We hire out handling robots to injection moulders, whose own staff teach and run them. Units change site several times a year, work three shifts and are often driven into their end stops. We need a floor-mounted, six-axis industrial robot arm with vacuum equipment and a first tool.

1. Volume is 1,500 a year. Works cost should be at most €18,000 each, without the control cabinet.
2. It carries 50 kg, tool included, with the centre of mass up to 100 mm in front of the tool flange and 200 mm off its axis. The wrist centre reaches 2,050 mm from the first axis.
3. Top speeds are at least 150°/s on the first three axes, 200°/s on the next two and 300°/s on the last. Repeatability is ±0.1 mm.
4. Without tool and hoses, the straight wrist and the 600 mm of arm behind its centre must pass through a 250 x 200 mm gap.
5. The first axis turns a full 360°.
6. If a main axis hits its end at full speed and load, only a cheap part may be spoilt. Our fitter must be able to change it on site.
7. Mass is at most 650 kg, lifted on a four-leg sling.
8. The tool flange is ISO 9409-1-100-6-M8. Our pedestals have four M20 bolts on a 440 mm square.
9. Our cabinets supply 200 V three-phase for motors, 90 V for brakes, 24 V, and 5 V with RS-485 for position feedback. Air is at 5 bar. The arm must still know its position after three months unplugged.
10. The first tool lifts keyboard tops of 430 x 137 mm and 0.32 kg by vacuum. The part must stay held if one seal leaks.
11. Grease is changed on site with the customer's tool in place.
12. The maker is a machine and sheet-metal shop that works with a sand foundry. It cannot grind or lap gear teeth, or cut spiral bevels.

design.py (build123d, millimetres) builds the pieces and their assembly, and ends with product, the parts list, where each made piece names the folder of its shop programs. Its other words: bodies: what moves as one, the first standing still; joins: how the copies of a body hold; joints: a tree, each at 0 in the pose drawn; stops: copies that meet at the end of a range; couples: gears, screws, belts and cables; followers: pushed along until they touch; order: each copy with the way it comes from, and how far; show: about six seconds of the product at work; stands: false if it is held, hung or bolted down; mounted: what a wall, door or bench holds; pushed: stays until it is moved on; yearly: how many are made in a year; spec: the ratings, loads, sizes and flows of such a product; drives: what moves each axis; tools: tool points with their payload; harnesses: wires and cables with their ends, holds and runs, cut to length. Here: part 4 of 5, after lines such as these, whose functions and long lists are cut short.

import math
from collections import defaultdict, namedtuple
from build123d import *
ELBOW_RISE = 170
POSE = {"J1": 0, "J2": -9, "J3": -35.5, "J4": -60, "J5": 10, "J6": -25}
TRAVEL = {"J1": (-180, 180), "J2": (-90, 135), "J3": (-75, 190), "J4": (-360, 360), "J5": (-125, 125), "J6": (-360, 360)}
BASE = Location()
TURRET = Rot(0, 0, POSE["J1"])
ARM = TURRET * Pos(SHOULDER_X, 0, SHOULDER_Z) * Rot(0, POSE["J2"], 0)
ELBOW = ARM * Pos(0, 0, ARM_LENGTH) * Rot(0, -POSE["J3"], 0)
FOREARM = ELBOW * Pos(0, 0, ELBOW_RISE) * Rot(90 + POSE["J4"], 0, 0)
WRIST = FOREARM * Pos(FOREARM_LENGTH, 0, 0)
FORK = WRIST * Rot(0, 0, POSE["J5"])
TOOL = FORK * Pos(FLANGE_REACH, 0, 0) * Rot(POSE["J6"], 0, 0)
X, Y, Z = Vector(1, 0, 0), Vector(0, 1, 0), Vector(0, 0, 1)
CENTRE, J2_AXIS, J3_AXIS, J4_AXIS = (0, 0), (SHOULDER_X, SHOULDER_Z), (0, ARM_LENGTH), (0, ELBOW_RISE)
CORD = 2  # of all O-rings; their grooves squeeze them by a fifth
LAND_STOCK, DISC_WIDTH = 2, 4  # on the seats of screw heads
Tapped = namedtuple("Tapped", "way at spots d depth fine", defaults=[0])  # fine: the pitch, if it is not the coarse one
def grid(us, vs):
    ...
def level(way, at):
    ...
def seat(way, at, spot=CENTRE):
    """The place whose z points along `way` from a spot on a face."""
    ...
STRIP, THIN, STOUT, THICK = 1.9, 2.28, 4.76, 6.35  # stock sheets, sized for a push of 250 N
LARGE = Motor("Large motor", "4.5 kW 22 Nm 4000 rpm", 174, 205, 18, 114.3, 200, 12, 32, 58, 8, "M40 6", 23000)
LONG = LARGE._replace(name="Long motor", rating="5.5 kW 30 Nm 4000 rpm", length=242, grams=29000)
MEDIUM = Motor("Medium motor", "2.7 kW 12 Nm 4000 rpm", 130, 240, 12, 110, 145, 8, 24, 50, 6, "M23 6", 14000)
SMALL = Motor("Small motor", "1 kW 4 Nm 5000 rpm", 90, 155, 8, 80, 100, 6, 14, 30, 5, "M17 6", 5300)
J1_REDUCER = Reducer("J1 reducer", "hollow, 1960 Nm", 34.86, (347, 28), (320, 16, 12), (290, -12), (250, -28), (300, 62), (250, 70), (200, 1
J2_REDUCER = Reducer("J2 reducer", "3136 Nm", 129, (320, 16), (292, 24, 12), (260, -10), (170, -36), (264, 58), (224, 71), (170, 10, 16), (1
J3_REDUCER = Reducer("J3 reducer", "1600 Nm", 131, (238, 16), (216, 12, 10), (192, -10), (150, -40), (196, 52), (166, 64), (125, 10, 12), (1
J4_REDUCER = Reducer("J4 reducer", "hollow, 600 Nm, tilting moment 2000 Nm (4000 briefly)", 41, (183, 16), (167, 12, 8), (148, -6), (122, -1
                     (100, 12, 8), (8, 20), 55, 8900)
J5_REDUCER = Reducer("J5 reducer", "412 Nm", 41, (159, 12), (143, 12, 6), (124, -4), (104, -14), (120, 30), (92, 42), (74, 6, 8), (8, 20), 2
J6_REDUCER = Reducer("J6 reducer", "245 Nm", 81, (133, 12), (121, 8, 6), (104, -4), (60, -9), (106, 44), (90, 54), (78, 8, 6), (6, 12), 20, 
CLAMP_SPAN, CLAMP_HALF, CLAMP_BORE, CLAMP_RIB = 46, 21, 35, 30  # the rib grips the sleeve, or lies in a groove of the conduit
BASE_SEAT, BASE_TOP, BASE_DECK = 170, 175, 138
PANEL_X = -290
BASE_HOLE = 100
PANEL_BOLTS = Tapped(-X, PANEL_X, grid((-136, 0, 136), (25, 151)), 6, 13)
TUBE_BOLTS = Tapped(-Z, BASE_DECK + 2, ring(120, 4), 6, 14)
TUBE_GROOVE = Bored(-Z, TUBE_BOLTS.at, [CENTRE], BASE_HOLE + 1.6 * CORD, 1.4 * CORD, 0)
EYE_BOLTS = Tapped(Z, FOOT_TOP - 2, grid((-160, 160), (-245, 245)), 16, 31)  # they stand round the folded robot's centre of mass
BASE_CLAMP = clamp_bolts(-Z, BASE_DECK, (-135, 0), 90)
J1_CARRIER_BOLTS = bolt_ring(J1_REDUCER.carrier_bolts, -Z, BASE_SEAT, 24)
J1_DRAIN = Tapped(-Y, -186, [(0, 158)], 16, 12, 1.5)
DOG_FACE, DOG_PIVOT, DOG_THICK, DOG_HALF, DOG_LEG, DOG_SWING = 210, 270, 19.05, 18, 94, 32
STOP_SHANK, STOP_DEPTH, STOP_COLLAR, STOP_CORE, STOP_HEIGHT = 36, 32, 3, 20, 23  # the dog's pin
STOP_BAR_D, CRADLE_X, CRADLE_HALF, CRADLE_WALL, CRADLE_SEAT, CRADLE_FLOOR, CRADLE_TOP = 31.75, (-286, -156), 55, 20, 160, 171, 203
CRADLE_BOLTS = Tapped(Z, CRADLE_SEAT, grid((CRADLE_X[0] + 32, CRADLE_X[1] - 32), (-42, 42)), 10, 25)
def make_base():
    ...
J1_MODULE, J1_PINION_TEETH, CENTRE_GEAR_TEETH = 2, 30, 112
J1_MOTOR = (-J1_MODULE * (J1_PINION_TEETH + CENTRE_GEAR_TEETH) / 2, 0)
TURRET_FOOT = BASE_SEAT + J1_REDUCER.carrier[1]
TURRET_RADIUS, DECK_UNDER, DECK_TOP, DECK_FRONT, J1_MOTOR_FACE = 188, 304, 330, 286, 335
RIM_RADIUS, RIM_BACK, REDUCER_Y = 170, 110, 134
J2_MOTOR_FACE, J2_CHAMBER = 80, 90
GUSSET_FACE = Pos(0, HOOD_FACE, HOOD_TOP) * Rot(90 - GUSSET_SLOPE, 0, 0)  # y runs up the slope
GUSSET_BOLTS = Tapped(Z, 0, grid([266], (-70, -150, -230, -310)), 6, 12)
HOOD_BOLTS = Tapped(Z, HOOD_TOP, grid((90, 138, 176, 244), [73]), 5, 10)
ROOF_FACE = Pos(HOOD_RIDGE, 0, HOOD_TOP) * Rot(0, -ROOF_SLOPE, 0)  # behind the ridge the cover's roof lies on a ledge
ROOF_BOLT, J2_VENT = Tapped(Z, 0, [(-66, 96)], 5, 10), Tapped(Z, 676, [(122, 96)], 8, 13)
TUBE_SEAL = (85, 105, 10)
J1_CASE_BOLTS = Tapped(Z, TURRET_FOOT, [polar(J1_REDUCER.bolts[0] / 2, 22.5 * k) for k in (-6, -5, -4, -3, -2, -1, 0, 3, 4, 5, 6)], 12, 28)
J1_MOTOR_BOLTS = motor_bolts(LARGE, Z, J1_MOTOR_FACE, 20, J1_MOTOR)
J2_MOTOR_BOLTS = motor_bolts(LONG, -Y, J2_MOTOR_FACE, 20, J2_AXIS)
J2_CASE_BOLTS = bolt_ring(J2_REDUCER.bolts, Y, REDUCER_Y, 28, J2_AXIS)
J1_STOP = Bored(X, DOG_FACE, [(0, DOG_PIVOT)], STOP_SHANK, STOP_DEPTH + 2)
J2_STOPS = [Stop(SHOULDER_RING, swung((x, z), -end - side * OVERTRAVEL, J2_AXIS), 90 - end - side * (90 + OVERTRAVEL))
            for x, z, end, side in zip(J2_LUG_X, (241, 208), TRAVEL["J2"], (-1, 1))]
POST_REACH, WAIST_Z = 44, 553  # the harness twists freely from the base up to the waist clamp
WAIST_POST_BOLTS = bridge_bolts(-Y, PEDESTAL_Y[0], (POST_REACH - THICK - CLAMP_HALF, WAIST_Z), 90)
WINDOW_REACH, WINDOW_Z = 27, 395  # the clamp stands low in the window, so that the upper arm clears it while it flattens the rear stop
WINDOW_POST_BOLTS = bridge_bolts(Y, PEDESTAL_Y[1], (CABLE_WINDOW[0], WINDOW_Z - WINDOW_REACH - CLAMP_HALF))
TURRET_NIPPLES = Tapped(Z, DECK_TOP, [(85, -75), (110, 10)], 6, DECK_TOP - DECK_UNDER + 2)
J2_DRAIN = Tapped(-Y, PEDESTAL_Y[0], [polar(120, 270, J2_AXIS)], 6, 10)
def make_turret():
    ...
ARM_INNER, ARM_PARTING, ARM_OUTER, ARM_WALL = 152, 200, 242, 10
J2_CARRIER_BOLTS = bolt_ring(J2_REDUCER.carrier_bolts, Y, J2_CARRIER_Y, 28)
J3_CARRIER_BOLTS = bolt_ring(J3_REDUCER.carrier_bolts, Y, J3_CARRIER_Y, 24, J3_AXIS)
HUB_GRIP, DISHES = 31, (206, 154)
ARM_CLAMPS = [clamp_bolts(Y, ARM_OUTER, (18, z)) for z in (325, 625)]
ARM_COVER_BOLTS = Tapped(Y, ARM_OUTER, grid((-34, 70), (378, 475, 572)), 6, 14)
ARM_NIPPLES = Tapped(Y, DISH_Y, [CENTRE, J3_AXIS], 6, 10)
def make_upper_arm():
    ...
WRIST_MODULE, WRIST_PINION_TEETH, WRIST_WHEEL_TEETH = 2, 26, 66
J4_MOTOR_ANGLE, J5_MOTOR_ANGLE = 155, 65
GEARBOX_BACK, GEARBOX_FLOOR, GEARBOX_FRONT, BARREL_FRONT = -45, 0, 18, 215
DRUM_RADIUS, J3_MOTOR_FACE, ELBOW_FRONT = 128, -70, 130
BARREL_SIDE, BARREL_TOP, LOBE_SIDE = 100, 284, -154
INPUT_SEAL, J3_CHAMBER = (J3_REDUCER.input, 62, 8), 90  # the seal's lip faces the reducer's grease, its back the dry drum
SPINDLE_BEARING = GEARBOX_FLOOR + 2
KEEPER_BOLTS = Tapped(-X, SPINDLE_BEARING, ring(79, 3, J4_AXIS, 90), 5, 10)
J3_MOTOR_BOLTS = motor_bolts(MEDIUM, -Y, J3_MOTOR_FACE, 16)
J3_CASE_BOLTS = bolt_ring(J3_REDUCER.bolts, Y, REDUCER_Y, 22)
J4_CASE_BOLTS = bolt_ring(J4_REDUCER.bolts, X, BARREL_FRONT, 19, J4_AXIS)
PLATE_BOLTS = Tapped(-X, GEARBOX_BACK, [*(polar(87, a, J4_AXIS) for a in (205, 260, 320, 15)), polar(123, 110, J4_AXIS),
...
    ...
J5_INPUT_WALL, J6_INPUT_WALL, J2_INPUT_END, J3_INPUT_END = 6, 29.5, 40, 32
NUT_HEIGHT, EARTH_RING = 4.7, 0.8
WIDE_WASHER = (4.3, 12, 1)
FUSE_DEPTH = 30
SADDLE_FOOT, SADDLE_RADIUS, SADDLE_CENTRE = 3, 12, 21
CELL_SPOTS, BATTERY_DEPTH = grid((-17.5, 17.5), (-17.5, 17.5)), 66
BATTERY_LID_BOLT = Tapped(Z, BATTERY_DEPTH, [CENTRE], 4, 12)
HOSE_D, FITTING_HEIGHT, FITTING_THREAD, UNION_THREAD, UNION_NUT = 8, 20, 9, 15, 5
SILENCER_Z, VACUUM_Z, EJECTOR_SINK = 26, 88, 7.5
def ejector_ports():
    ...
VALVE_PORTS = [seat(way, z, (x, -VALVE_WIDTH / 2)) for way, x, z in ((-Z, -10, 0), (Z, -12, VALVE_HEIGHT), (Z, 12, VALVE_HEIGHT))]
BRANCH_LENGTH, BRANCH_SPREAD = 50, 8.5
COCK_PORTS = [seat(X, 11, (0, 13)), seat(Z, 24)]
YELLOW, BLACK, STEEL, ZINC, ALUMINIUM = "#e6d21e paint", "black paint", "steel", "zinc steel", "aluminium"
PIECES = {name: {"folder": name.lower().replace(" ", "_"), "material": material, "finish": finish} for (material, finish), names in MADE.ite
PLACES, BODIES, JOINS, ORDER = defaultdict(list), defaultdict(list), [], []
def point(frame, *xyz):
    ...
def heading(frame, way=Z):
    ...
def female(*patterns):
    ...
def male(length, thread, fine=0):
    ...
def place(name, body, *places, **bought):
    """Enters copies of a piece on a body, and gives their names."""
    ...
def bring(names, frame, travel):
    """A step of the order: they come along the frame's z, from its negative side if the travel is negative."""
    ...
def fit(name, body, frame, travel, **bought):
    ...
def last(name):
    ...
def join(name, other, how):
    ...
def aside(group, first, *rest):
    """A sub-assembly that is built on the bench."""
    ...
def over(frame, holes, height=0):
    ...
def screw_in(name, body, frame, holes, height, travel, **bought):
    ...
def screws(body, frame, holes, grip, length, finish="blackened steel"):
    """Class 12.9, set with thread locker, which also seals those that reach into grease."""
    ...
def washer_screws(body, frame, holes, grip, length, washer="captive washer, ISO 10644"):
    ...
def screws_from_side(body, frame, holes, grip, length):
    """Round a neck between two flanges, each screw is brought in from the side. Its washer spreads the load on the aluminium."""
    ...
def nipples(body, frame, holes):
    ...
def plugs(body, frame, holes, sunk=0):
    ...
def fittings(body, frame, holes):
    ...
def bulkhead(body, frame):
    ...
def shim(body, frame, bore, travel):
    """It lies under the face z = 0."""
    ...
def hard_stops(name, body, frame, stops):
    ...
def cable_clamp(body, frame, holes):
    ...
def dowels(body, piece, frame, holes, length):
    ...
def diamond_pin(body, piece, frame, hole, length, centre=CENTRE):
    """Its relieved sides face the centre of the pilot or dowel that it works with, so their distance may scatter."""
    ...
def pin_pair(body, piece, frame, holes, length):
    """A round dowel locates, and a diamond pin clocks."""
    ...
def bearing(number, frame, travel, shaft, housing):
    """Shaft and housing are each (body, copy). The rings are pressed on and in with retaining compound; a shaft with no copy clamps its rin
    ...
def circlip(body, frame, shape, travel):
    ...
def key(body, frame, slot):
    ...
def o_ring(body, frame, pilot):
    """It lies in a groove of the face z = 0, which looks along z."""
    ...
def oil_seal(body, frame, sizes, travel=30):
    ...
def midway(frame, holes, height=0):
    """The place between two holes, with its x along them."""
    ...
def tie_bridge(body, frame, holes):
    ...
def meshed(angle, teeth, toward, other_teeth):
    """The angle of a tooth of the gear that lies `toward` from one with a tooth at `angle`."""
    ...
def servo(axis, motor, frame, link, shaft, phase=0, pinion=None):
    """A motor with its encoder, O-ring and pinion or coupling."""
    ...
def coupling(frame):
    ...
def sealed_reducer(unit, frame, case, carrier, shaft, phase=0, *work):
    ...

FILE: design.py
def draw_bolt_grip(motor, face, gear_end):
    """From the end of a motor's shaft to the far end of the input gear on it."""
    return REDUCER_Y + gear_end - face - motor.reach


def input_bevel(name, body, frame, shaft):
    """The mitre gear of a reducer's input, with its shim and key."""
    copy, (bore, shoulder) = place(name, body, frame), shaft.shape.outside[-2]
    return aside(f"keyed {copy[0]}", copy, shim(body, frame * Pos(0, 0, shoulder + SHIM), bore, 45), key(body, frame, shaft.cuts[0]))


# ---------------------------------------------------------------- assembly: base and J1

# Faces that close grease in and have no O-ring (motor plate, forearm flanges, sleeves, cheek cover) get flange sealant, which is not drawn
J1_SEAT, J1_MOTOR_SEAT = TURRET * seat(-Z, TURRET_FOOT), TURRET * seat(-Z, J1_MOTOR_FACE, J1_MOTOR) * Rot(0, 0, 90)
DOG_SEAT = over(TURRET, J1_STOP)[0]
WAIST_SEAT, WINDOW_SEAT = midway(TURRET, WAIST_POST_BOLTS), midway(TURRET, WINDOW_POST_BOLTS) * Rot(0, 0, 180)
foot = aside("base", place("Base", "base", BASE), fit("Stop cradle", "base", BASE, 30), screws("base", BASE, CRADLE_BOLTS, CRADLE_FLOOR - CRADLE_SEAT, 30),
             bring(place("Stop bar", "base", Plane((0, 0, CRADLE_FLOOR + STOP_BAR_D / 2), x_dir=Z, z_dir=X).location), BASE, 40), screws("base", BASE, BAR_BOLT, STOP_BAR_D - BAR_SINK, 30),
             bring(sealed_reducer(J1_REDUCER, J1_SEAT, "turret", "base", "J1 centre gear"), BASE, 60),
             screws("base", BASE, J1_CARRIER_BOLTS, BASE_SEAT - BASE_DECK - 2, 50), o_ring("base", seat(-Z, TUBE_GROOVE.at + 0.4 * CORD), BASE_HOLE - 3),
             fit("Cable tube", "base", BASE, -340), screws("base", BASE, TUBE_BOLTS, 8, 20),
             *cable_clamp("base", BASE, BASE_CLAMP),
             screw_in("Drain plug", "base", BASE, J1_DRAIN, -0.5, 15, bought="taper screw plug DIN 906 M16x1.5", finish=ZINC, material="steel", threads=male(8, J1_DRAIN.d, J1_DRAIN.fine)),
             screw_in("Eyebolt", "base", BASE, EYE_BOLTS, 0, 30, bought="lifting eyebolt DIN 580 M16", finish=ZINC, material="steel", grams=280, threads=male(27, 16)))
ORDER.extend([
    {"put": foot},
    fit("Centre gear", "J1 centre gear", TURRET * Pos(0, 0, CENTRE_GEAR_Z), 70), screws("J1 centre gear", J1_SEAT, CENTRE_GEAR_BOLTS, 11, 20),
    fit("Turret", "turret", TURRET, 110),
    *(bring([name], TURRET, 130) for name in washer_screws("turret", TURRET, J1_CASE_BOLTS, DECK_TOP - LAND_STOCK - TURRET_FOOT, 110)["put"]),
    oil_seal("turret", TURRET * Pos(0, 0, DECK_TOP), TUBE_SEAL), nipples("turret", TURRET, TURRET_NIPPLES),
    fit("Stop pin", "turret", DOG_SEAT, 35), fit("Stop dog", "dog", DOG_SEAT * Pos(0, 0, STOP_COLLAR + 0.4), 30),
    fit("Large end washer", "turret", DOG_SEAT * Pos(0, 0, STOP_HEIGHT), 15), screws("turret", DOG_SEAT, STOP_THREAD, 4, 20),
    fit("Waist post", "turret", WAIST_SEAT, 30), screws("turret", TURRET, WAIST_POST_BOLTS, THICK, 16), *cable_clamp("turret", WAIST_SEAT, WAIST_CLAMP),
    bring(place("Window post", "turret", WINDOW_SEAT), TURRET, 30), screws("turret", TURRET, WINDOW_POST_BOLTS, THICK, 16), *cable_clamp("turret", WINDOW_SEAT, WINDOW_CLAMP),
    servo("J1", LARGE, J1_MOTOR_SEAT, "turret", "J1 rotor", 180 / J1_PINION_TEETH - 90, "J1 pinion"), screws("turret", TURRET, J1_MOTOR_BOLTS, LARGE.flange, 35),
])
join(f"Oil seal {TUBE_SEAL[0]}", "Turret", "press")
join("Stop pin", "Turret", "press")

# ---------------------------------------------------------------- assembly: J2 and the upper arm

J2_SEAT, J2_MOTOR_SEAT = TURRET * seat(Y, REDUCER_Y, J2_AXIS), TURRET * seat(Y, J2_MOTOR_FACE, J2_AXIS) * Rot(0, 0, 180)
ORDER.extend([
    bring(sealed_reducer(J2_REDUCER, J2_SEAT, "turret", "upper arm", "J2 rotor", 0), J2_SEAT, 90), screws("turret", TURRET, J2_CASE_BOLTS, J2_REDUCER.flange[1], 40),
    servo("J2", LONG, J2_MOTOR_SEAT, "turret", "J2 rotor", 180), screws("turret", TURRET, J2_MOTOR_BOLTS, LONG.flange, 35),
    screws("J2 rotor", J2_MOTOR_SEAT, shaft_thread(LONG), draw_bolt_grip(LONG, J2_MOTOR_FACE, J2_INPUT_END), 50),
    *hard_stops("Shoulder stop", "turret", TURRET, J2_STOPS),
    bring(place("Upper arm", "upper arm", ARM), J2_SEAT, 110), screws("upper arm", ARM, J2_CARRIER_BOLTS, HUB_GRIP, 55),
    nipples("upper arm", ARM, ARM_NIPPLES), plugs("turret", TURRET, J2_DRAIN), screws("turret", TURRET, J2_VENT, 0, 10),
    *cable_clamp("upper arm", ARM, ARM_CLAMPS[0]), *cable_clamp("upper arm", ARM, ARM_CLAMPS[1]),
])

# ---------------------------------------------------------------- assembly: the elbow with J3, J4 and the wrist's motors

J3_SEAT, J3_MOTOR_SEAT = ELBOW * seat(Y, REDUCER_Y), ELBOW * seat(Y, J3_MOTOR_FACE) * Rot(0, 0, 180)
J4_LINE = ELBOW * seat(X, 0, J4_AXIS)
SHAFT_ANGLE = 180 + POSE["J4"]  # of the J4 spindle's key; the keys of the J6 couplings lie opposite
SHAFTS = J4_LINE * Rot(0, 0, SHAFT_ANGLE)
SOCKET_ANGLES = (J5_MOTOR_ANGLE + 180, J5_MOTOR_ANGLE + 90, J5_MOTOR_ANGLE + 180)
J4_MOTOR_SEAT, J5_MOTOR_SEAT, J6_MOTOR_SEAT = (ELBOW * seat(X, MOTOR_PLATE_BACK, centre) * Rot(0, 0, angle) for centre, angle in zip(WRIST_MOTORS, SOCKET_ANGLES))
spindle = aside("spindle", place("J4 spindle", "J4 spindle", SHAFTS),
                bearing("6909", J4_LINE * Pos(0, 0, SPINDLE_BEARING), 210, ("J4 spindle", "J4 spindle-1"), ("elbow", "Elbow housing-1")),
                circlip("J4 spindle", SHAFTS, J4_SPINDLE, 190), key("J4 spindle", SHAFTS, J4_SPINDLE_CUTS[0]))
# The washers slide in from the side, behind the spindle's flange.
keepers = [{"put": place("Small end washer", "elbow", at), "path": [heading(ELBOW, Vector(0, y, z - ELBOW_RISE).normalized() * 5.5), heading(at, Z * 60)]}
           for at, (y, z) in zip(over(ELBOW, KEEPER_BOLTS), KEEPER_BOLTS.spots)]
j4_wheel = [screws("elbow", ELBOW, KEEPER_BOLTS, 2, 10), fit("Wrist wheel", "J4 spindle", SHAFTS * seat(-Z, J4_WHEEL_X), 50), screws("J4 spindle", SHAFTS, J4_WHEEL_BOLTS, 6, 12)]
hub = aside("hub", place("J5 hub", "J5 shaft", SHAFTS), fit("Wrist wheel", "J5 shaft", SHAFTS * Pos(0, 0, J5_WHEEL_X), 70), screws("J5 shaft", SHAFTS, J5_WHEEL_BOLTS, 6, 12),
            fit("J5 quill", "J5 shaft", SHAFTS, 35))
join("J5 quill", "J5 hub", "press")
motor_plate = aside("motor plate", place("Motor plate", "elbow", ELBOW),
                    bearing("6807", J4_LINE * Pos(0, 0, GEARBOX_BACK - 7), 15, ("J5 shaft", "J5 hub-1"), ("elbow", "Motor plate-1")), bring(hub, J4_LINE, 20))
elbow = aside("elbow", place("Elbow housing", "elbow", ELBOW), oil_seal("elbow", ELBOW * seat(-Y, J3_CHAMBER - INPUT_SEAL[2]), INPUT_SEAL, -30),
              bring(sealed_reducer(J3_REDUCER, J3_SEAT, "elbow", "upper arm", "J3 rotor"), J3_SEAT, 210), screws("elbow", ELBOW, J3_CASE_BOLTS, J3_REDUCER.flange[1], 35),
              servo("J3", MEDIUM, J3_MOTOR_SEAT, "elbow", "J3 rotor", 180), screws("elbow", ELBOW, J3_MOTOR_BOLTS, MEDIUM.flange, 25),
              washer_screws("J3 rotor", J3_MOTOR_SEAT, shaft_thread(MEDIUM), draw_bolt_grip(MEDIUM, J3_MOTOR_FACE, J3_INPUT_END), 200, "bonded sealing washer"),
              *hard_stops("Elbow stop", "elbow", ELBOW, J3_STOPS), *cable_clamp("elbow", ELBOW, ELBOW_CLAMP),
              fit("Tie mount", "elbow", over(ELBOW, TIE_MOUNT_BOLT)[0] * Rot(0, 0, -10), 15, bought="screw-on cable tie saddle 22 x 16 for M5", finish="black plastic", material="PA6", grams=3),
              screws("elbow", ELBOW, TIE_MOUNT_BOLT, SADDLE_FOOT, 10),
              *tie_bridge("elbow", ELBOW, DRUM_BRIDGE), nipples("elbow", ELBOW, ELBOW_NIPPLE), nipples("elbow", ELBOW, BARREL_NIPPLE), plugs("elbow", ELBOW, J3_DRAIN, 1),
              screw_in("Cable bushing", "elbow", ELBOW, DRUM_HOLE, 0, 30, bought="push-in rubber cable bushing 28 x 34", finish="black rubber", material="rubber NBR"),
              bring(sealed_reducer(J4_REDUCER, J4_LINE * Pos(0, 0, BARREL_FRONT) * Rot(0, 0, 90), "elbow", "forearm", "J4 spindle", SHAFT_ANGLE - 90), J4_LINE, 60),
              screws("elbow", ELBOW, J4_CASE_BOLTS, J4_REDUCER.flange[1], 30), bring(spindle, J4_LINE, -250), *keepers, *j4_wheel, *pin_pair("elbow", "Elbow housing", ELBOW, PLATE_DOWELS, 20),
              bring(motor_plate, J4_LINE, -440), screws("elbow", ELBOW, PLATE_BOLTS, 20, 35), plugs("elbow", ELBOW, GEARBOX_DRAIN))
join(f"Oil seal {INPUT_SEAL[0]}", "Elbow housing", "press")
join("Cable bushing", "Elbow housing", "press")
ORDER.extend([bring(elbow, J3_SEAT, -90), screws("upper arm", ARM, J3_CARRIER_BOLTS, HUB_GRIP, 50)])
# These go on once the quill's bearings are pressed: until then an anvil backs the J5 hub through the motor plate's middle bore.
wrist_motors = [
    servo("J6", SMALL, J6_MOTOR_SEAT, "elbow", "J6 shaft", SHAFT_ANGLE + 180 - SOCKET_ANGLES[2]), screws("elbow", ELBOW, WRIST_MOTOR_BOLTS[2], SMALL.flange, 20),
    servo("J5", SMALL, J5_MOTOR_SEAT, "elbow", "J5 rotor", meshed(SHAFT_ANGLE, WRIST_WHEEL_TEETH, J5_MOTOR_ANGLE, WRIST_PINION_TEETH) - SOCKET_ANGLES[1], "J5 pinion"),
    screws("elbow", ELBOW, WRIST_MOTOR_BOLTS[1], SMALL.flange, 20),
    servo("J4", SMALL, J4_MOTOR_SEAT, "elbow", "J4 rotor", meshed(SHAFT_ANGLE, WRIST_WHEEL_TEETH, J4_MOTOR_ANGLE, WRIST_PINION_TEETH) - SOCKET_ANGLES[0], "J4 pinion"),
    screws("elbow", ELBOW, WRIST_MOTOR_BOLTS[0], SMALL.flange, 20),
]

# ---------------------------------------------------------------- assembly: the forearm and its shafts

FOREARM_LINE, LONG_SHAFT, NECK = FOREARM * seat(X, 0), SHAFTS * Rot(0, 0, 180), WRIST * Plane((0, 0, 0), x_dir=Z, z_dir=-X).location
long_shaft = aside("drive shaft", place("Rear shaft", "J6 shaft", LONG_SHAFT),
                   bearing("6801", SHAFTS * Pos(0, 0, QUILL_BEARING), 35, ("J6 shaft", "Rear shaft-1"), ("J5 shaft", "J5 quill-1")), fit("Front shaft", "J6 shaft", LONG_SHAFT, 30))
join("Front shaft", "Rear shaft", "press")
long_tube = aside("drive tube", place("Drive tube", "J5 shaft", SHAFTS), *(fit("Spline bush", "J5 shaft", SHAFTS * seat(way, z), -35) for way, z in ((Z, TUBE_START), (-Z, TUBE_END))))
JOINS.extend([f"Spline bush-{k}", "Drive tube-1", "press"] for k in (1, 2))
ORDER.extend([
    fit("Forearm collar", "forearm", FOREARM_LINE, 120), screws("forearm", FOREARM_LINE, J4_CARRIER_BOLTS, COLLAR_GRIP, 50),
    oil_seal("forearm", FOREARM_LINE * Pos(0, 0, COLLAR_BEARING - 1), COLLAR_SEAL, 70),
    bearing("6906", FOREARM_LINE * Pos(0, 0, COLLAR_BEARING), 60, ("J5 shaft", "J5 quill-1"), ("forearm", "Forearm collar-1")),
    diamond_pin("forearm", "Forearm collar", FOREARM_LINE, ROOT_DOWEL, 20), plugs("forearm", FOREARM_LINE, J4_DRAIN, 0.5), bring(long_shaft, SHAFTS, 420), *wrist_motors,
    bring(long_tube, SHAFTS, 435), bring(place("Forearm", "forearm", FOREARM), FOREARM_LINE, 610), *screws_from_side("forearm", FOREARM_LINE, COLLAR_BOLTS, ROOT_FLANGE, 40),
    *tie_bridge("forearm", FOREARM, HOSE_PADS[0]), *tie_bridge("forearm", FOREARM, HOSE_PADS[1]),
    fit("Hose tab", "forearm", FOREARM * level(Y, TAB_BOLTS.at + STRIP).location, -15), screws("forearm", FOREARM, TAB_BOLTS, STRIP, 8),
])
join(f"Oil seal {COLLAR_SEAL[0]:.0f}", "Forearm collar", "press")

# ---------------------------------------------------------------- assembly: the wrist

UNDER = FORK * seat(-Z, 0)
HALF_TOOTH = 180 / SMALL_MITRE.teeth
IDLER_PHASE = meshed(HALF_TOOTH + POSE["J5"], CHEEK_TEETH, -IDLER_ANGLE, IDLER_TEETH)
UPRIGHT_PHASE = meshed(IDLER_PHASE, IDLER_TEETH, IDLER_ANGLE, CHEEK_TEETH)
CROSS_SEAT, UPRIGHT_SEAT, IDLER_SEAT = WRIST * seat(-Z, 0), UNDER * Pos(UPRIGHT_X, 0), FORK * seat(-Z, 0, IDLER)
J5_SEAT, J6_SEAT, FLANGE_SEAT = FORK * seat(-Z, COVER_Z), FORK * seat(X, FORK_FRONT), TOOL * seat(X, 0)
J5_PHASE, J6_PHASE = 180 / BIG_MITRE.teeth, HALF_TOOTH - UPRIGHT_PHASE - 90


def cheek_shaft(sleeve, link, body, frame, phase, bolts):
    """A short bevel shaft goes in with its sleeve and bearings; its spur gear follows."""
    shaft, housing = frame * Rot(0, 0, phase), place(sleeve, link, frame)
    bevel_shaft = aside(f"shimmed {body}", place("Short bevel", body, shaft), shim(body, frame * Pos(0, 0, SLEEVE_START), 12, 45))
    front, rear = (bearing("6901", frame * Pos(0, 0, z), travel, (body, None), (link, housing[0])) for z, travel in ((SLEEVE_START, -12), (SLEEVE_END - 6, 30)))
    keying = {"put": key(body, shaft, SHORT_BEVEL.cuts[0])["put"], "path": [heading(shaft, X * 3), heading(shaft, Z * 25)]}
    unit = aside(sleeve.lower(), housing, front, bring(bevel_shaft, frame, -45), fit("Sleeve spacer", body, frame, 40), rear, keying)
    return [bring(unit, frame, 65), bolts, fit("Cheek gear", body, shaft, 30), fit("Small end washer", body, shaft * Pos(0, 0, CHEEK_HUB_END), 15),
            screws(body, shaft, SHORT_BEVEL.cuts[1], 2.5, 12)]


TAIL = NECK * Rot(0, 0, 180)
inner_pinion = aside("J6 bevel pinion", place("J6 bevel pinion", "J6 shaft", TAIL), shim("J6 shaft", NECK * Pos(0, 0, BIG_MITRE.recess), 15, 230))
*nose_bearings, steady = (bearing(number, NECK * Pos(0, 0, z), travel, ("J6 shaft", "J6 bevel pinion-1"), ("J5 shaft", "J5 bevel pinion-1"))
                          for number, z, travel in (("6802", BIG_MITRE.recess + 5, -20), ("6802", BIG_MITRE.recess, -20), ("6702", STEADY_Z, 40)))
pinion = aside("J5 bevel pinion", place("J5 bevel pinion", "J5 shaft", NECK), shim("J5 shaft", NECK * Pos(0, 0, CARTRIDGE_BEARINGS[0]), 30, 195),
               *nose_bearings, bring(inner_pinion, NECK, -235), steady)
front_bearing, rear_bearing = (bearing("6906", NECK * Pos(0, 0, z), travel, ("J5 shaft", None), ("forearm", "Cartridge-1")) for z, travel in zip(CARTRIDGE_BEARINGS, (-15, 95)))
# The nut lies outside the cartridge, where a hook spanner and the key of its locking screw reach it.
cartridge = aside("cartridge", place("Cartridge", "forearm", NECK), front_bearing, bring(pinion, NECK, -220), fit("Cartridge spacer", "J5 shaft", NECK, 210), rear_bearing,
                  fit("Lock nut", "J5 shaft", NECK * Pos(0, 0, CARTRIDGE_MOUTH), 85, bought="bearing lock nut KMK 6, M30x1.5, with its own locking screw", finish=STEEL, material="steel", grams=50,
                      threads=female(Tapped(Z, LOCK_NUT_HEIGHT, [CENTRE], 30, LOCK_NUT_HEIGHT, 1.5))),
                  key("J6 shaft", TAIL, J6_BEVEL.cuts[0]), *coupling(TAIL * Pos(0, 0, J6_BEVEL_END - COUPLING_LENGTH / 2)))
PIECES["J5 bevel pinion"]["threads"] = [{"male": True, "d": 30, "pitch": 1.5, "from": [0, 0, J5_THREAD_END], "to": [0, 0, CARTRIDGE_MOUTH - 2]}]
idler = aside("idler", place("Idler gear", "J6 idler", IDLER_SEAT * Rot(0, 0, IDLER_PHASE)),
              bearing("608", IDLER_SEAT * Pos(0, 0, IDLER_BEARING_Z), 15, ("fork", None), ("J6 idler", "Idler gear-1")), circlip("J6 idler", IDLER_SEAT, IDLER_GEAR.shape, 10))
J5_SHAFT, J6_SHAFT = WRIST * Rot(0, 0, J5_PHASE), FORK * seat(X, UPRIGHT_X) * Rot(0, 0, J6_PHASE)
CHEEK_FACE = FORK * Pos(0, 0, CHEEK_UNDER - THICK)
cheek = [*cheek_shaft("Cross sleeve", "forearm", "J6 cross shaft", CROSS_SEAT, HALF_TOOTH, screws("forearm", WRIST, CROSS_SLEEVE_BOLTS, CROSS_GRIP, 16)),
         oil_seal("fork", FORK * Pos(0, 0, CHEEK_LIP), CHEEK_SEAL, -40), bearing("6811", UNDER * Pos(0, 0, -CHEEK_BEARING), 40, ("forearm", "Cross sleeve-1"), ("fork", "Fork-1")),
         *cheek_shaft("Upright sleeve", "fork", "J6 upright shaft", UPRIGHT_SEAT, UPRIGHT_PHASE, screws("fork", FORK, UPRIGHT_SLEEVE_BOLTS, 4, 12)),
         fit("Idler pin", "fork", IDLER_SEAT, 40), bring(idler, UNDER, 30),
         fit("Wide washer", "fork", IDLER_SEAT * Pos(0, 0, IDLER_BEARING_END), 15, bought="wide washer ISO 7093, {} x {} x {}".format(*WIDE_WASHER), finish=STEEL, material="steel"),
         screws("fork", FORK, IDLER_BOLT, IDLER_BEARING_END + WIDE_WASHER[2] + IDLER_BOLT.at, 25),
         fit("Cheek cover", "fork", CHEEK_FACE, -15), screws("fork", FORK, CHEEK_COVER_BOLTS, THICK, 14),
         nipples("fork", CHEEK_FACE, CHEEK_NIPPLE), plugs("fork", FORK, CHEEK_DRAIN, 1), *tie_bridge("fork", CHEEK_FACE, CHEEK_BRIDGE)]
j5_unit = sealed_reducer(J5_REDUCER, J5_SEAT, "fork", "forearm", "J5 input", POSE["J5"] - J5_PHASE,
                         bring(input_bevel("J5 input bevel", "J5 input", J5_SHAFT, J5_INPUT_BEVEL), WRIST, -50), screws("J5 input", J5_SHAFT, J5_INPUT_BEVEL.cuts[1], 4, 12))
j6_unit = sealed_reducer(J6_REDUCER, J6_SEAT, "fork", "flange", "J6 input", J6_PHASE,
                         bring(input_bevel("Short bevel", "J6 input", J6_SHAFT, SHORT_BEVEL), J6_SEAT, -50), screws("J6 input", J6_SHAFT, SHORT_BEVEL.cuts[1], 4, 12))
wrist = aside("wrist", place("Wrist housing", "forearm", WRIST), bring(cartridge, NECK, 160), screws("forearm", WRIST, CARTRIDGE_BOLTS, CARTRIDGE_FLANGE, 16),
              bring(place("Fork", "fork", FORK), J6_SEAT, 135), *cheek,
              bring(j5_unit, WRIST, 70), screws("forearm", WRIST, J5_CARRIER_BOLTS, 48, 65), nipples("forearm", WRIST, J5_PORT),
              fit("Wrist cover", "fork", FORK * Pos(0, 0, COVER_Z), 25), screws("fork", FORK, J5_CASE_BOLTS, 18, 30), plugs("fork", FORK * Pos(0, 0, COVER_Z), J5_DRAIN),
              bring(j6_unit, J6_SEAT, 40), screws("fork", FORK, J6_CASE_BOLTS, J6_REDUCER.flange[1], 25),
              fit("Tool flange", "flange", FLANGE_SEAT, 15), screws("flange", FLANGE_SEAT, J6_CARRIER_BOLTS, 6, 16), plugs("flange", FLANGE_SEAT, J6_OUTLET, 0.2),
              nipples("fork", FORK, J6_INLET) | {"travel": 25}, diamond_pin("forearm", "Wrist housing", WRIST, WRIST_DOWEL, 20))
join(f"Oil seal {CHEEK_SEAL[0]}", "Fork", "press")
ORDER.extend([bring(wrist, FOREARM_LINE, 125), *screws_from_side("forearm", WRIST, WRIST_BOLTS, TIP_FLANGE, 30)])

# ---------------------------------------------------------------- assembly: panels and covers

BATTERY, ELBOW_FACE = seat(-X, PANEL_FACE, BATTERY_SPOT), ELBOW * seat(X, PLATE_FACE)
GUARD_SEAT = ELBOW * Pos(GUARD_CORNER) * Plane.XZ.location * Pos(0, 0, -THICK)

panel = aside("panel", place("Connector panel", "base", BASE),
              fit("Panel socket", "base", seat(-X, PANEL_FACE, POWER_SOCKET.spot), 25, finish="grey paint", material="aluminium", grams=420,
                  bought="heavy-duty modular panel socket, size 24 B, with four 3-pole modules 690 V 40 A for wires to 10 mm2, two 12-pole modules 250 V 10 A and earth"),
              fit("Signal socket", "base", seat(-X, PANEL_FACE, SIGNAL_SOCKET.spot), 25, bought="heavy-duty panel socket, size 16 B, 40 poles, 250 V 10 A",
                  finish="grey paint", material="aluminium", grams=260), screws("base", BASE, SOCKET_BOLTS, 4, 8),
              *bulkhead("base", seat(-X, PANEL_FACE, AIR_INLET)), screws("base", BASE, Tapped(-X, PANEL_FACE, [EARTH_STUD], 5, 5), 0, 20),
              *(fit("Earth nut", "base", seat(X, PANEL_X + x, EARTH_STUD), 15, bought="ISO4032 M5") for x in (0, NUT_HEIGHT + EARTH_RING)),
              fit("Fuse holder", "base", seat(-X, PANEL_FACE, FUSE_SPOT), 35, bought="panel fuse holder 5 x 20 with 0.5 A fuse", finish="black plastic", material="PA6", grams=8, threads=male(9, *FUSE_SIZE)),
              fit("Battery box", "base", BATTERY, 15, bought="battery holder for four D cells, 6 V", finish="black plastic", material="ABS", grams=110, threads=female(BATTERY_LID_BOLT)),
              screws("base", BASE, BATTERY_BOLTS, 4, 8),
              bring(place("Cell", "base", *(BATTERY * (seat(Z, BATTERY_DEPTH - 61.5, (u, v)) if u == v else seat(-Z, BATTERY_DEPTH, (u, v))) for u, v in CELL_SPOTS), bought="alkaline D cell 1.5 V", finish="copper", material="steel", grams=140), BATTERY, 70),
              fit("Battery lid", "base", BATTERY * Pos(0, 0, BATTERY_DEPTH), 15, bought="contact lid of the battery holder", finish="black plastic", material="ABS", grams=25),
              screws("base", BATTERY, BATTERY_LID_BOLT, 4, 12))
elbow_plate = aside("elbow plate", place("Elbow plate", "elbow", ELBOW), *bulkhead("elbow", ELBOW_FACE * Pos(*AIR_OUTLET)),
                    fit("Tool socket", "elbow", ELBOW_FACE * Pos(*TOOL_SOCKET), 15, bought="M12 4-pin panel socket, M16x1.5 at the back", finish="black plastic", material="brass", grams=18,
                        threads=male(FITTING_THREAD, *TOOL_SOCKET_SIZE)))
ORDER.extend([
    bring(panel, BATTERY, 40), screws("base", BASE, PANEL_BOLTS, THICK, 16),
    bring(elbow_plate, ELBOW_FACE, 20), screws("elbow", ELBOW, FRONT_BOLTS, THICK, 16),
    fit("Blanking cap", "elbow", ELBOW_FACE * Pos(*OPTION_CAP), 15, bought="blanking cap for a heavy-duty socket's place", finish="dark grey paint", material="aluminium", grams=90),
    screws("elbow", ELBOW, OPTION_BOLTS, 4, 8),
    fit("Turret cover", "turret", TURRET * level(Y, COVER_END).location, 300), screws("turret", TURRET, HOOD_BOLTS, THIN, 8),
    screws("turret", TURRET * ROOF_FACE, ROOF_BOLT, THIN, 8), screws("turret", TURRET * GUSSET_FACE, GUSSET_BOLTS, THIN, 10),
    fit("Arm cover", "upper arm", ARM * seat(Y, ARM_OUTER + ARM_COVER_HEIGHT - THIN, ARM_COVER_MIDDLE), 50), screws("upper arm", ARM, ARM_COVER_BOLTS, THIN, 10),
    fit("Elbow cover", "elbow", ELBOW_FACE, 20), screws("elbow", ELBOW, ELBOW_COVER_BOLTS, STOUT, 12),
    bring(place("Encoder guard", "elbow", GUARD_SEAT), ELBOW * WING * seat(-Y, 0), 50), screws("elbow", GUARD_SEAT * GUARD_FLANGE, GUARD_BOLTS, STOUT, 12),
])

# ---------------------------------------------------------------- assembly: vacuum equipment and tool

ELBOW_SIDE, TOOL_SIDE = ELBOW * seat(-Y, 0), TOOL * seat(-Y, 0)
EJECTOR_SEATS = [ELBOW * Pos(x, BRACKET_FACE, EJECTOR_Z) for x in EJECTORS]
VALVE_SEATS = [ELBOW * Pos(VALVE_SPOT[0], VALVE_FACE - k * VALVE_WIDTH, VALVE_SPOT[1]) for k in range(2)]
# The Y fittings hang in their hoses: x, y, z of the single end, and the tilt from upright
BRANCH_SEATS = [ELBOW * Pos(x, y, z) * Rot(0, tilt, 0) for x, y, z, tilt in ((4, -150, 436, 235), (16, -190, 420, 215), (182, -135, 456, 140), (132, -135, 442, 160))]
BRANCH_SEATS.append(ELBOW * Pos(VALVE_SPOT[0] - 10, VALVE_FACE - VALVE_WIDTH, 106) * Rot(0, 0, 90))
ORDER.extend([
    fit("Hose post", "elbow", ELBOW * Pos(160, 14, BARREL_TOP) * Rot(0, 0, 180), 20), screws("elbow", ELBOW, HOSE_POST_BOLTS, THICK, 16),
    bring(place("Ejector bracket", "elbow", ELBOW), ELBOW_SIDE, 30), screws("elbow", ELBOW, BRACKET_BOLTS, THICK, 16),
    bring(place("Ejector", "elbow", *EJECTOR_SEATS, bought="multi-stage vacuum ejector with silencer, 1 mm nozzle, 46 l/min of air, -85 kPa", finish=ALUMINIUM, material="aluminium", grams=900, threads=female(*ejector_ports())), ELBOW_SIDE, 90),
    screws("elbow", ELBOW, EJECTOR_BOLTS, EJECTOR_SIZE[1] - EJECTOR_SINK, 50, ZINC),
    *(fittings("elbow", at, port) for at in EJECTOR_SEATS for port in ejector_ports()),
    bring(place("Valve plate", "elbow", ELBOW), ELBOW_SIDE, 30), screws("elbow", ELBOW, VALVE_PLATE_BOLTS, THICK, 16),
    *(bring(place("Valve", "elbow", at, bought="solenoid valve 3/2 with twin outlets, 24 V 3 W", finish="#16302c paint", material="aluminium", grams=260), ELBOW_SIDE, 30) for at in VALVE_SEATS),
    screws("elbow", ELBOW, VALVE_BOLTS, 2 * VALVE_WIDTH, 50, ZINC),
    bring(place("Branch", "elbow", *BRANCH_SEATS, bought="push-in Y fitting for 8 mm hose", finish="black plastic", material="PBT", grams=14), ELBOW, 30),
])
nest = aside("nest", place("Vacuum nest", "flange", TOOL), *(o_ring("flange", at, VACUUM_THREADS.d) for at in over(TOOL, PORT_GROOVES)),
             screw_in("Foam ring", "flange", TOOL, RING_SEATS, -RING_SEATS.depth, 10, bought="self-adhesive closed-cell foam ring 40 x 50 x 3", finish="black rubber", material="EPDM foam", grams=0.4))
JOINS.extend([f"Foam ring-{k + 1}", "Vacuum nest-1", "glue"] for k in range(len(VACUUM_PORTS)))
tool = aside("tool", place("Tool adapter", "flange", TOOL),
             bring(place("Tool plate", "flange", TOOL), TOOL_SIDE, 20), screws("flange", TOOL, ADAPTER_BOLTS, 9, 25),
             bring(nest, TOOL_SIDE, 20), screws("flange", TOOL, NEST_BOLTS, 10, 18), screws("flange", TOOL, NEST_STUDS, 0, 6, ZINC),
             screw_in("Bumper", "flange", TOOL, TOOL_PINS, 0, 15, bought="rubber bumper 14 x 24 with M5 stud", finish="black rubber", material="rubber NBR", grams=8, threads=male(8, 5)),
             fittings("flange", TOOL, VACUUM_THREADS),
             screw_in("Cock", "flange", TOOL, COCK_BOLT, 0, 15, bought="hand shut-off cock for 8 mm hose, with M8 stud", finish="brass", material="brass", grams=70, threads=male(8, 8)),
             fit("Hose arm", "flange", TOOL * level(Y, TOOL_BACK + THICK).location, -15), screws("flange", TOOL, HOSE_ARM_BOLTS, THICK, 14))
ORDER.extend([
    dowels("flange", "Tool flange", FLANGE_SEAT, TOOL_DOWEL, 20), fit("Centring ring", "flange", FLANGE_SEAT, 20),
    bring(tool, FLANGE_SEAT, 170), screws("flange", FLANGE_SEAT, TOOL_BOLTS, 13, 25),
    bring(place("Keyboard", "flange", TOOL, bought="keyboard top with its keycaps, the workpiece", prop=True, finish="black plastic", material="ABS", grams=320), TOOL_SIDE, 20),
])


# ---------------------------------------------------------------- wiring and hoses

# The cabinet is left out. From it, through the two panel sockets and the air inlet, come:
#   200 V, three phases from its six-axis amplifier, behind its breaker, with earth: J1 20 A, J2 30 A, J3 13 A, J4 to J6 4.6 A (three times that for seconds);
#   90 V from its brake relay, 0.4 A to each brake, in the motor's plug;
#   5 V, 0.1 A, and an RS-485 pair to each encoder; the third pair of its cable brings 6 V from the battery box, fused at 0.5 A, to keep the turn counts;
#   each encoder measures that voltage and reports a low battery; its cable's screen lies on the plug's shell, and is earthed in the cabinet by a pin of its own;
#   24 V, 0.13 A, from two outputs to the two valves, by the tool socket on the elbow; air at 0.5 MPa to the valves, 184 l/min for the four ejectors.
# The stop buttons of pendant, panel and fence open the cabinet's contactors, which takes the 200 V off and lets the brakes close.
AXES = list(POSE)
MOTORS = dict(zip(AXES, zip((LARGE, LONG, MEDIUM, SMALL, SMALL, SMALL), (J1_MOTOR_SEAT, J2_MOTOR_SEAT, J3_MOTOR_SEAT, J4_MOTOR_SEAT, J5_MOTOR_SEAT, J6_MOTOR_SEAT))))
# The wire of each phase and of the earth, and the phase's amps
PHASE_WIRES = {LARGE: ("6 mm2 PTFE", 20), LONG: ("10 mm2 PTFE", 30), MEDIUM: ("2.5 mm2 PTFE", 13), SMALL: ("0.75 mm2", 4.6)}


def led(frame, *spots):
    return [point(frame, *spot) for spot in spots]


def end(on, by, frame, height=0, way=Z, **words):
    return {"on": on, "by": by, "at": point(frame, 0, 0, height), "out": heading(frame, way), **words}


def loose(frame, spot, way):
    return {"at": point(frame, *spot), "along": heading(frame, Vector(way).normalized())}


def tie(on, frame, spot, way):
    return {"tie": on, **loose(frame, spot, way)}


def bridged(number, radius):
    return tie(f"Tie bridge-{number}", PLACES["Tie bridge"][number - 1], (0, 0, STRIP + radius), X)


def clamped(*holds):
    return {hold: {"by": f"Clamp body-{k}", **loose(at, (0, 0, CLAMP_HALF), Y)} for k, (hold, at) in enumerate(zip(holds, PLACES["Clamp body"]), 1)}


def sleeved(*via):
    return {"via": list(via), "cover": "sleeve"}


def conduit(bore, *via):
    """The motors' wires lie in a closed sleeve or, where they swing or stand free of the castings, in corrugated conduit."""
    return {"via": list(via), "cover": f"conduit {bore}"}


def hose(start, finish):
    return {"kind": "clear PU hose", "d": HOSE_D, "from": start, "to": finish}


def single_hose(name, start, finish, *via):
    return {"name": name, "ends": {"a": start, "b": finish}, "runs": [["a", *via, "b"]], "cables": [hose("a", "b")]}


def motor_ends(axis):
    motor, frame = MOTORS[axis]
    case = f"{motor.name} case-{PLACES[f'{motor.name} case'].index(frame) + 1}"
    socket = f"Encoder socket-{PLACES['Encoder socket'].index(frame * seat(-Z, -motor.length)) + 1}"
    return {f"{axis}m": end(case, motor.plug, frame * power_mouth(motor), keyed="length and label"),
            f"{axis}e": end(socket, "M12 8", frame * seat(X, SOCKET_MOUTH, (0, -motor.length - SOCKET_Z)), keyed="length and label")}


def motor_wires(axis):
    """Pins 1 to 12 of the power socket are its 40 A modules; the brakes have the last module."""
    (wire, amps), number = PHASE_WIRES[MOTORS[axis][0]], AXES.index(axis)
    phases = [(f"{axis} U", "red", amps), (f"{axis} V", "white", amps), (f"{axis} W", "black", amps), ("PE", "green-yellow", 0)]
    return [*([net, f"power.{4 * number + pin}", f"{axis}m.{pin}", f"{wire} flex 600 V {colour}", load] for pin, (net, colour, load) in enumerate(phases, 1)),
            *([f"{axis} {net}", f"power.{24 + 2 * number + pin}", f"{axis}m.{4 + pin}", f"0.5 mm2 flex 600 V {colour}", 0.4]
              for pin, (net, colour) in enumerate((("BK+", "yellow"), ("BK-", "blue")), 1))]


def encoder_cores(axis):
    """Net, place where the jackets end, the encoder's pin, colour and amps."""
    colours, amps = ("brown", "white", "green", "yellow", "pink", "grey", "clear"), (0.1, 0.1, 0.1, 0.1, 0.01, 0.01, 0)
    return [[f"{axis} {net}" if net in "AB" else net, str(8 * AXES.index(axis) + pin), str(pin), colour, load] for (pin, net), colour, load in zip(ENCODER_PINS.items(), colours, amps)]


def encoder_tails(axis):
    """Behind the signal socket the jacket ends: the battery's pair goes on to the splice, the other cores and the screen's drain wire to the socket."""
    first = 5 * AXES.index(axis)
    ends = [*(f"signal.{first + pin}" for pin in (1, 2, 3, 4)), "splice.1", "splice.2", f"signal.{first + 5}"]
    return [[net, end, f"jackets.{core}", f"0.14 mm2 flex {colour}", amps] for end, (net, core, _, colour, amps) in zip(ends, encoder_cores(axis))]


def panel_end(socket, housing, poles, amps):
    back = seat(-X, PANEL_FACE, housing.spot)
    return end("Connector panel-1", f"heavy-duty {poles}", back, -14, -Z, drawn=socket, amps=amps, fitted_in_place=True, keyed="size")


TOOL_NETS = ["OUT1", "RET1", "RET2", "OUT2"]
ARM_HARNESS = {
    "name": "Arm harness", "after": "@wrist",
    "ends": {"power": panel_end("Panel socket-1", POWER_SOCKET, 37, 40) | {"mm2": 10}, "signal": panel_end("Signal socket-1", SIGNAL_SOCKET, 40, 10),
             "jackets": {"by": "strip", **loose(BASE, (-232, -30, 110), (1, 0.7, 0))}, "battery": end("Battery box-1", "solder", BATTERY, -8, -Z),
             "fuse": end("Fuse holder-1", "solder", seat(-X, PANEL_FACE, FUSE_SPOT), -FUSE_DEPTH, -Z), "splice": {"by": "splice", **loose(BASE, (-240, 30, 112), -Y)},
             "earth": {"on": last("Screw M5x20"), "by": "ring M5", "at": [PANEL_X + NUT_HEIGHT, *EARTH_STUD], "out": [0, 0, -1], "row": [1, 0, 0]},
             "air": end("Bulkhead union-1", "fitting", seat(-X, PANEL_FACE, AIR_INLET), -FITTING_HEIGHT, -Z),
             "tool": end("Tool socket-1", "solder", ELBOW_FACE * Pos(*TOOL_SOCKET), -FITTING_THREAD, -Z),
             "outlet": end("Bulkhead union-2", "fitting", ELBOW_FACE * Pos(*AIR_OUTLET), -FITTING_HEIGHT, -Z),
             **{name: plug for axis in AXES for name, plug in motor_ends(axis).items()}},
    "holds": {**clamped("base", "waist", "window", "arm foot", "arm head", "elbow"),
              "motors": loose(TURRET, (12, -88, 500), -Z), "gearbox": tie("Tie mount-1", PLACES["Tie mount"][0], (0, 0, SADDLE_CENTRE + 0.5), X), "drum": bridged(1, 12.5)},
    "runs": [sleeved("power", 210, "base"), ["signal", 78, "jackets"], sleeved("jackets", 122, "base"), ["air", 205, *led(BASE, (-235, 36, 45), (-200, 26, 80)), "base"],
             ["power", 135, *led(BASE, (-252, -30, 48), (-268, 8, 66)), "earth"], ["battery", 110, "splice", 85, "jackets"], ["fuse", 60, "splice"],
             sleeved("base", 730, *led(BASE, (-85, 0, 90), (-65, 0, 35), (-10, 0, 28), (10, 0, 80), (3, 0, 150), (0, 0, 330)), "waist"),
             sleeved("waist", 230, *led(TURRET, (4, -44, 615)), "motors"),
             sleeved("motors", 300, *led(TURRET, (2, -95, 420), (-50, -112, 362), (-115, -118, 358)), "J1m"),
             ["motors", 310, *led(TURRET, (-20, -110, 440), (-70, -125, 490), (-110, -140, 555)), "J1e"],
             sleeved("motors", 290, *led(TURRET, (-15, -120, 440), (-75, -138, 470), (-85, -138, 530)), "J2m"),
             ["motors", 280, *led(TURRET, (5, -122, 440), (-10, -160, 485), (0, -175, 548)), "J2e"],
             sleeved("motors", 335, *led(TURRET, (30, -65, 430), (36, 0, WINDOW_Z + 5), (-5, 80, WINDOW_Z)), "window"),
             conduit(26, "window", 820, *led(TURRET, (0, 280, WINDOW_Z + 8), (100, 345, 520), (130, 310, 700)), "arm foot", 301, "arm head"),
             conduit(26, "arm head", 860, *led(ARM, (18, 295, 780)), *led(ELBOW, (70, 370, 30), (230, 330, 130), (300, 210, 190), (240, 130, 210)), "elbow"),
             sleeved("elbow", 169, "gearbox", 325, *led(ELBOW, (-100, 116, 200), (-146, 102, 115), (-158, 82, 28)), "drum"),
             conduit(12, "drum", 390, *led(ELBOW, (-190, -100, 0), (-205, -240, 0)), "J3m"), ["drum", 480, *led(ELBOW, (-200, -100, -20), (-190, -300, -25)), "J3e"],
             conduit(10, "drum", 270, *led(ELBOW, (-180, -80, 10), (-196, -135, 60)), "J4m"), ["drum", 295, *led(ELBOW, (-215, -70, 10), (-240, -132, 70)), "J4e"],
             conduit(10, "drum", 570, *led(ELBOW, (-210, -40, 20), (-300, -70, 140), (-280, -110, 290), (-215, -105, 322)), "J5m"),
             ["drum", 550, *led(ELBOW, (-220, -25, 5), (-320, -50, 140), (-305, -90, 280), (-255, -88, 312)), "J5e"],
             conduit(10, "drum", 165, *led(ELBOW, (-165, -15, 8), (-190, -52, 35)), "J6m"), ["drum", 195, *led(ELBOW, (-190, -15, 10), (-235, -48, 45)), "J6e"],
             ["drum", 370, *led(ELBOW, (-150, -12, -20), (-110, -26, -28), (0, -20, -60), (70, 24, -22)), "tool"],
             ["drum", 390, *led(ELBOW, (-155, -12, -28), (-110, -28, -40), (0, 20, -48), (70, 56, -42)), "outlet"]],
    "wires": [*(wire for axis in AXES for wire in motor_wires(axis) + encoder_tails(axis)), ["PE", "power.37", "earth.1", "10 mm2 flex green-yellow"],
              ["CELLS", "battery.1", "fuse.1", "AWG22 red", 0.06], ["+6V", "fuse.2", "splice.1", "AWG22 red", 0.06], ["GND", "battery.2", "splice.2", "AWG22 black", 0.06]],
    "cables": [*({"kind": "7x0.14 screened robot cable: three twisted pairs and the drain wire", "d": 5, "from": "jackets", "to": f"{axis}e", "cores": encoder_cores(axis)} for axis in AXES),
               {"kind": "4x0.25 robot cable", "from": "signal", "to": "tool",
                "cores": [[net, str(30 + pin), str(pin), colour, 0.13] for pin, (net, colour) in enumerate(zip(TOOL_NETS, ("brown", "white", "blue", "black")), 1)]},
               hose("air", "outlet")],
}


def branch_end(number, side=0):
    """The single end of a Y fitting, or its twin end on that side."""
    frame = BRANCH_SEATS[number - 1] * Pos(side * BRANCH_SPREAD, 0)
    return end(f"Branch-{number}", "fitting", frame, BRANCH_LENGTH * abs(side), Z if side else -Z)


def fitting_end(number):
    return end(f"Hose fitting-{number}", "fitting", PLACES["Hose fitting"][number - 1], FITTING_HEIGHT)


def valve_end(number, port):
    return end(f"Valve-{number}", "fitting", VALVE_SEATS[number - 1] * VALVE_PORTS[port], FITTING_HEIGHT)


def cock_end(port):
    """The cock shuts off the last ring for shorter keyboards."""
    return end("Cock-1", "fitting", PLACES["Cock"][0] * COCK_PORTS[port], FITTING_HEIGHT)


VALVE_CABLE = {
    "name": "Valve cable",
    "ends": {"plug": end("Tool socket-1", "M12 4", ELBOW_FACE * Pos(*TOOL_SOCKET), 14),
             **{f"coil{k}": end(f"Valve-{k}", "lead", at * seat(-Z, 2, (-66, -VALVE_WIDTH / 2))) for k, at in enumerate(VALVE_SEATS, 1)}},
    "holds": {"fork": loose(ELBOW, (-170, -182, 165), (1, 0, 2))},
    "runs": [{"via": ["plug", 1030, *led(ELBOW, (213, 0, -43), (173, -70, -100), (100, -160, -100), (92, -215, -25), (70, -230, 85), (-60, -280, 82), (-190, -320, 40), (-235, -250, 70)), "fork"],
              "cover": "sleeve"}, ["fork", 85, "coil1"], ["fork", 85, "coil2"]],
    "wires": [[net, f"plug.{pin}", coil, "0.34 mm2 black", 0.13] for pin, (net, coil) in enumerate(zip(TOOL_NETS, ("coil1.1", "coil1.2", "coil2.2", "coil2.1")), 1)],
}
AIR_HOSES = [
    single_hose("Supply hose", end("Bulkhead union-2", "fitting", ELBOW_FACE * Pos(*AIR_OUTLET), FITTING_HEIGHT), branch_end(5),
                710, *led(ELBOW, (208, 35, -66), (184, -60, -125), (101, -155, -100), (80, -195, -20), (50, -190, 80), (-30, -182, 76))),
    *(single_hose(f"Valve {k} feed", branch_end(5, side), valve_end(k, 0), 50.5) for k, side in ((1, 1), (2, -1))),
    *(single_hose(f"Valve {k} hose {port}", valve_end(k, port), branch_end(k, 3 - 2 * port), length) for (k, port), length in zip(grid((1, 2), (1, 2)), (140, 125, 115, 101))),
    *(single_hose(f"Arch {k}", branch_end(k), branch_end(k + 2), length, *led(ELBOW, crown)) for k, length, crown in ((1, 200, (100, -140, 485)), (2, 160, (75, -160, 468)))),
    *(single_hose(f"Ejector {k} hose", branch_end(*twin), fitting_end(2 * k - 1), length) for k, (twin, length) in enumerate(zip(grid((4, 3), (1, -1)), (100, 86, 104, 138)), 1)),
    single_hose("Cock hose", cock_end(1), fitting_end(12), 185),
]
# The loop over the elbow gives J4 its slack. They cross J5 under its axis, and a loop behind the wrist gives J6 its slack
VACUUM_HOSES = {
    "name": "Vacuum hoses",
    "ends": {**{f"ejector{k}": fitting_end(2 * k) for k in range(1, 5)}, **{f"field{k}": fitting_end(8 + k) for k in range(1, 4)}, "field4": cock_end(0)},
    "holds": {"gather": loose(ELBOW, (0, -240, 192), -X), "crest": tie("Hose post-1", PLACES["Hose post"][0], (0, POST_REACH + 10, 90), (-1, 0, 0.35)), "root": bridged(2, 10),
              "neck": bridged(3, 10), "cheek": bridged(4, 10), "tool": tie("Hose arm-1", TOOL, (HOSE_ARM_TIP + 20, TOOL_BACK + THICK + 10, HOSE_ARM_Z), (1, 0, -1))},
    "runs": [*([f"ejector{k}", x + 35 + 4 * k, *led(ELBOW, (x - 35, -232 - 4 * k, 204 - 4 * k)), "gather"] for k, x in enumerate(EJECTORS, 1)),
             {"via": ["gather", 690, *led(ELBOW, (-131, -235, 235), (-160, -200, 295), (-148, -135, 330), (-80, -70, 345), (69, -50, 369)), "crest"], "cover": "ties"},
             {"via": ["crest", 760, *led(ELBOW, (280, -30, 405), (380, 50, 415), (370, 160, 360), (310, 170, 270), (370, 110, 200)), "root", 211, "neck",
                      430, *led(FOREARM, (850, 85, -40), (950, 15, -100)), "cheek",
                      840, *led(TOOL, (-60, 10, -100), (-45, 120, -110), (-130, 190, -130), (-230, 120, -140), (-230, 10, -135), (-185, -60, -135)), "tool"], "cover": "ties"},
             *(["tool", length, *led(TOOL, (-50, -55, -190), (30, -30, -175), (70, -10, z - 45), (x + 8, -15, z - 10)), f"field{k}"]
               for k, ((x, z), length) in enumerate(zip(VACUUM_PORTS, (290, 335, 480)), 1)),
             ["tool", 640, *led(TOOL, (-50, -55, -190), (50, -45, -175), (110, -50, -40), (110, -55, 130), (50, -62, 175)), "field4"]],
    "cables": [hose(f"ejector{k}", f"field{k}") for k in range(1, 5)],
}
HARNESSES = [ARM_HARNESS, VALVE_CABLE, *AIR_HOSES, VACUUM_HOSES]

# ---------------------------------------------------------------- motion


def hinge(name, on, moves, frame, way=Z):
    joint = {"name": name, "type": "hinge", "on": on, "moves": moves, "at": point(frame, 0, 0, 0), "axis": heading(frame, way)}
    return joint | ({"range": [end - POSE[name] for end in TRAVEL[name]]} if name in TRAVEL else {})


def spins(body, on, frame, way=Z):
    return hinge(body, on, body, frame, way)


def geared(follows, drive, ratio, follower, driver):
    return {"follows": follows, "drive": drive, "ratio": ratio, "between": [follower, driver]}


def reduced(follows, unit, output):
    return geared(follows, unit.name[:2], unit.ratio * (1 if output == "carrier" else -1), f"{unit.name} input-1", f"{unit.name} carrier-1") | {"unit": True}


def drive(joint, motor, number, rated, peak, speed):
    return {"joint": joint, "by": [f"{motor.name} stator-{number}", f"{motor.name} rotor-{number}"], "rated": rated, "peak": peak, "speed": speed, "brake": True}


# The ranges are the bare robot's. The user's tool turns all round while J5 stays within 90 degrees; beyond that, the program keeps it off the forearm.
JOINTS = [
    hinge("J1", "base", "turret", J1_SEAT, -Z), hinge("J2", "turret", "upper arm", J2_SEAT), hinge("J3", "upper arm", "elbow", J3_SEAT, -Z),
    hinge("J4", "elbow", "forearm", J4_LINE * Pos(0, 0, BARREL_FRONT)), hinge("J5", "forearm", "fork", WRIST), hinge("J6", "fork", "flange", FLANGE_SEAT),
    spins("dog", "turret", DOG_SEAT * Pos(0, 0, STOP_COLLAR + DOG_THICK / 2)) | {"range": [-DOG_SWING, DOG_SWING], "holds_by": "load"},
    spins("J1 centre gear", "turret", J1_SEAT, -Z), spins("J1 rotor", "turret", J1_MOTOR_SEAT, -Z), spins("J2 rotor", "turret", J2_MOTOR_SEAT),
    spins("J3 rotor", "elbow", J3_MOTOR_SEAT, -Z), spins("J4 spindle", "elbow", J4_LINE), spins("J4 rotor", "elbow", J4_MOTOR_SEAT),
    spins("J5 input", "fork", J5_SEAT, -Z), spins("J5 shaft", "forearm", NECK * Pos(0, 0, 50)),
    spins("J5 motor bearings", "elbow", J5_MOTOR_SEAT, -Z), spins("J5 rotor", "J5 motor bearings", J5_MOTOR_SEAT, -Z),
    spins("J6 input", "fork", J6_SEAT), spins("J6 upright shaft", "fork", UPRIGHT_SEAT * Pos(0, 0, 35)), spins("J6 idler", "fork", IDLER_SEAT * Pos(0, 0, 60)),
    spins("J6 cross shaft", "fork", CROSS_SEAT * Pos(0, 0, 35)),
    spins("J6 motor bearings", "forearm", J6_MOTOR_SEAT, -Z), spins("J6 shaft", "J6 motor bearings", J6_MOTOR_SEAT, -Z),
]
WRIST_STAGE = -WRIST_WHEEL_TEETH / WRIST_PINION_TEETH

COUPLES = [
    reduced("J1 centre gear", J1_REDUCER, "case"), geared("J1 rotor", "J1 centre gear", -CENTRE_GEAR_TEETH / J1_PINION_TEETH, "J1 pinion-1", "Centre gear-1"),
    reduced("J2 rotor", J2_REDUCER, "carrier"), reduced("J3 rotor", J3_REDUCER, "case"),
    reduced("J4 spindle", J4_REDUCER, "carrier"), geared("J4 rotor", "J4 spindle", WRIST_STAGE, "J4 pinion-1", "Wrist wheel-1"),
    # The J5 mitre gears mesh 1:1 in the forearm; their couple reads 40:41 because the input's turn is counted from the fork
    reduced("J5 input", J5_REDUCER, "case"), geared("J5 shaft", "J5 input", 1 / J5_REDUCER.ratio - 1, "J5 bevel pinion-1", "J5 input bevel-1"),
    geared("J5 rotor", "J5 shaft", WRIST_STAGE, "J5 pinion-1", "Wrist wheel-2"),
    reduced("J6 input", J6_REDUCER, "carrier"), geared("J6 upright shaft", "J6 input", -1, "Short bevel-2", "Short bevel-3"),
    geared("J6 idler", "J6 upright shaft", -CHEEK_TEETH / IDLER_TEETH, "Idler gear-1", "Cheek gear-2"),
    geared("J6 cross shaft", "J6 idler", -IDLER_TEETH / CHEEK_TEETH, "Cheek gear-1", "Idler gear-1"),
    geared("J6 shaft", "J6 cross shaft", -1, "J6 bevel pinion-1", "Short bevel-1"),
    geared("J5 motor bearings", "J4", -WRIST_STAGE, "J5 pinion-1", "Wrist wheel-2"), geared("J6 motor bearings", "J5", 1, "J6 bevel pinion-1", "Short bevel-1"),
]
DRIVES = [drive("J1", LARGE, 1, 1960, 4900, 175), drive("J2", LONG, 1, 3090, 7800, 175), drive("J3", MEDIUM, 1, 1300, 4000, 175),
          drive("J4", SMALL, 3, 265, 660, 250), drive("J5", SMALL, 2, 320, 710, 250) | {"with": "J4"}, drive("J6", SMALL, 1, 240, 530, 355) | {"with": "J5"}]
SHOW = [{"move": dict(zip(POSE, angles)), "seconds": seconds} for angles, seconds in (
    ((-100, 5, 25, 0, -10, 0), 1.3), ((-100, 35, 55, -30, -10, 25), 0.9), ((-100, 0, 25, -30, -10, 25), 0.8),
    ((85, 15, 20, 60, 20, 25), 1.8), ((85, 45, 20, 60, 42, 25), 0.9), ((0, 0, 0, 0, 0, 0), 1.3))]


def copies(name, piece):
    return [at * piece for at in PLACES[name]]


if __name__ == "__main__":
    assembly = Compound(children=[
        *copies("Base", make_base()),  # Base
        *copies("Turret", make_turret()),  # Turret
        *copies("Upper arm", make_upper_arm()),  # Upper arm
        *copies("Elbow housing", make_elbow_housing()),  # Elbow housing
        *copies("Forearm", make_forearm()),  # Forearm
        *copies("Wrist housing", make_wrist_housing()),  # Wrist housing
        *copies("Fork", make_fork()),  # Fork
        *copies("Motor plate", make_motor_plate()),  # Motor plate
        *copies("Forearm collar", make_forearm_collar()),  # Forearm collar
        *copies("Cheek cover", make_cheek_cover()),  # Cheek cover
        *copies("Wrist cover", make_wrist_cover()),  # Wrist cover
        *copies("Tool adapter", make_tool_adapter()),  # Tool adapter
        *copies("Centring ring", make_centring_ring()),  # Centring ring
        *copies("Tool plate", make_tool_plate()),  # Tool plate
        *copies("Vacuum nest", make_vacuum_nest()),  # Vacuum nest
        *copies("Valve plate", make_valve_plate()),  # Valve plate
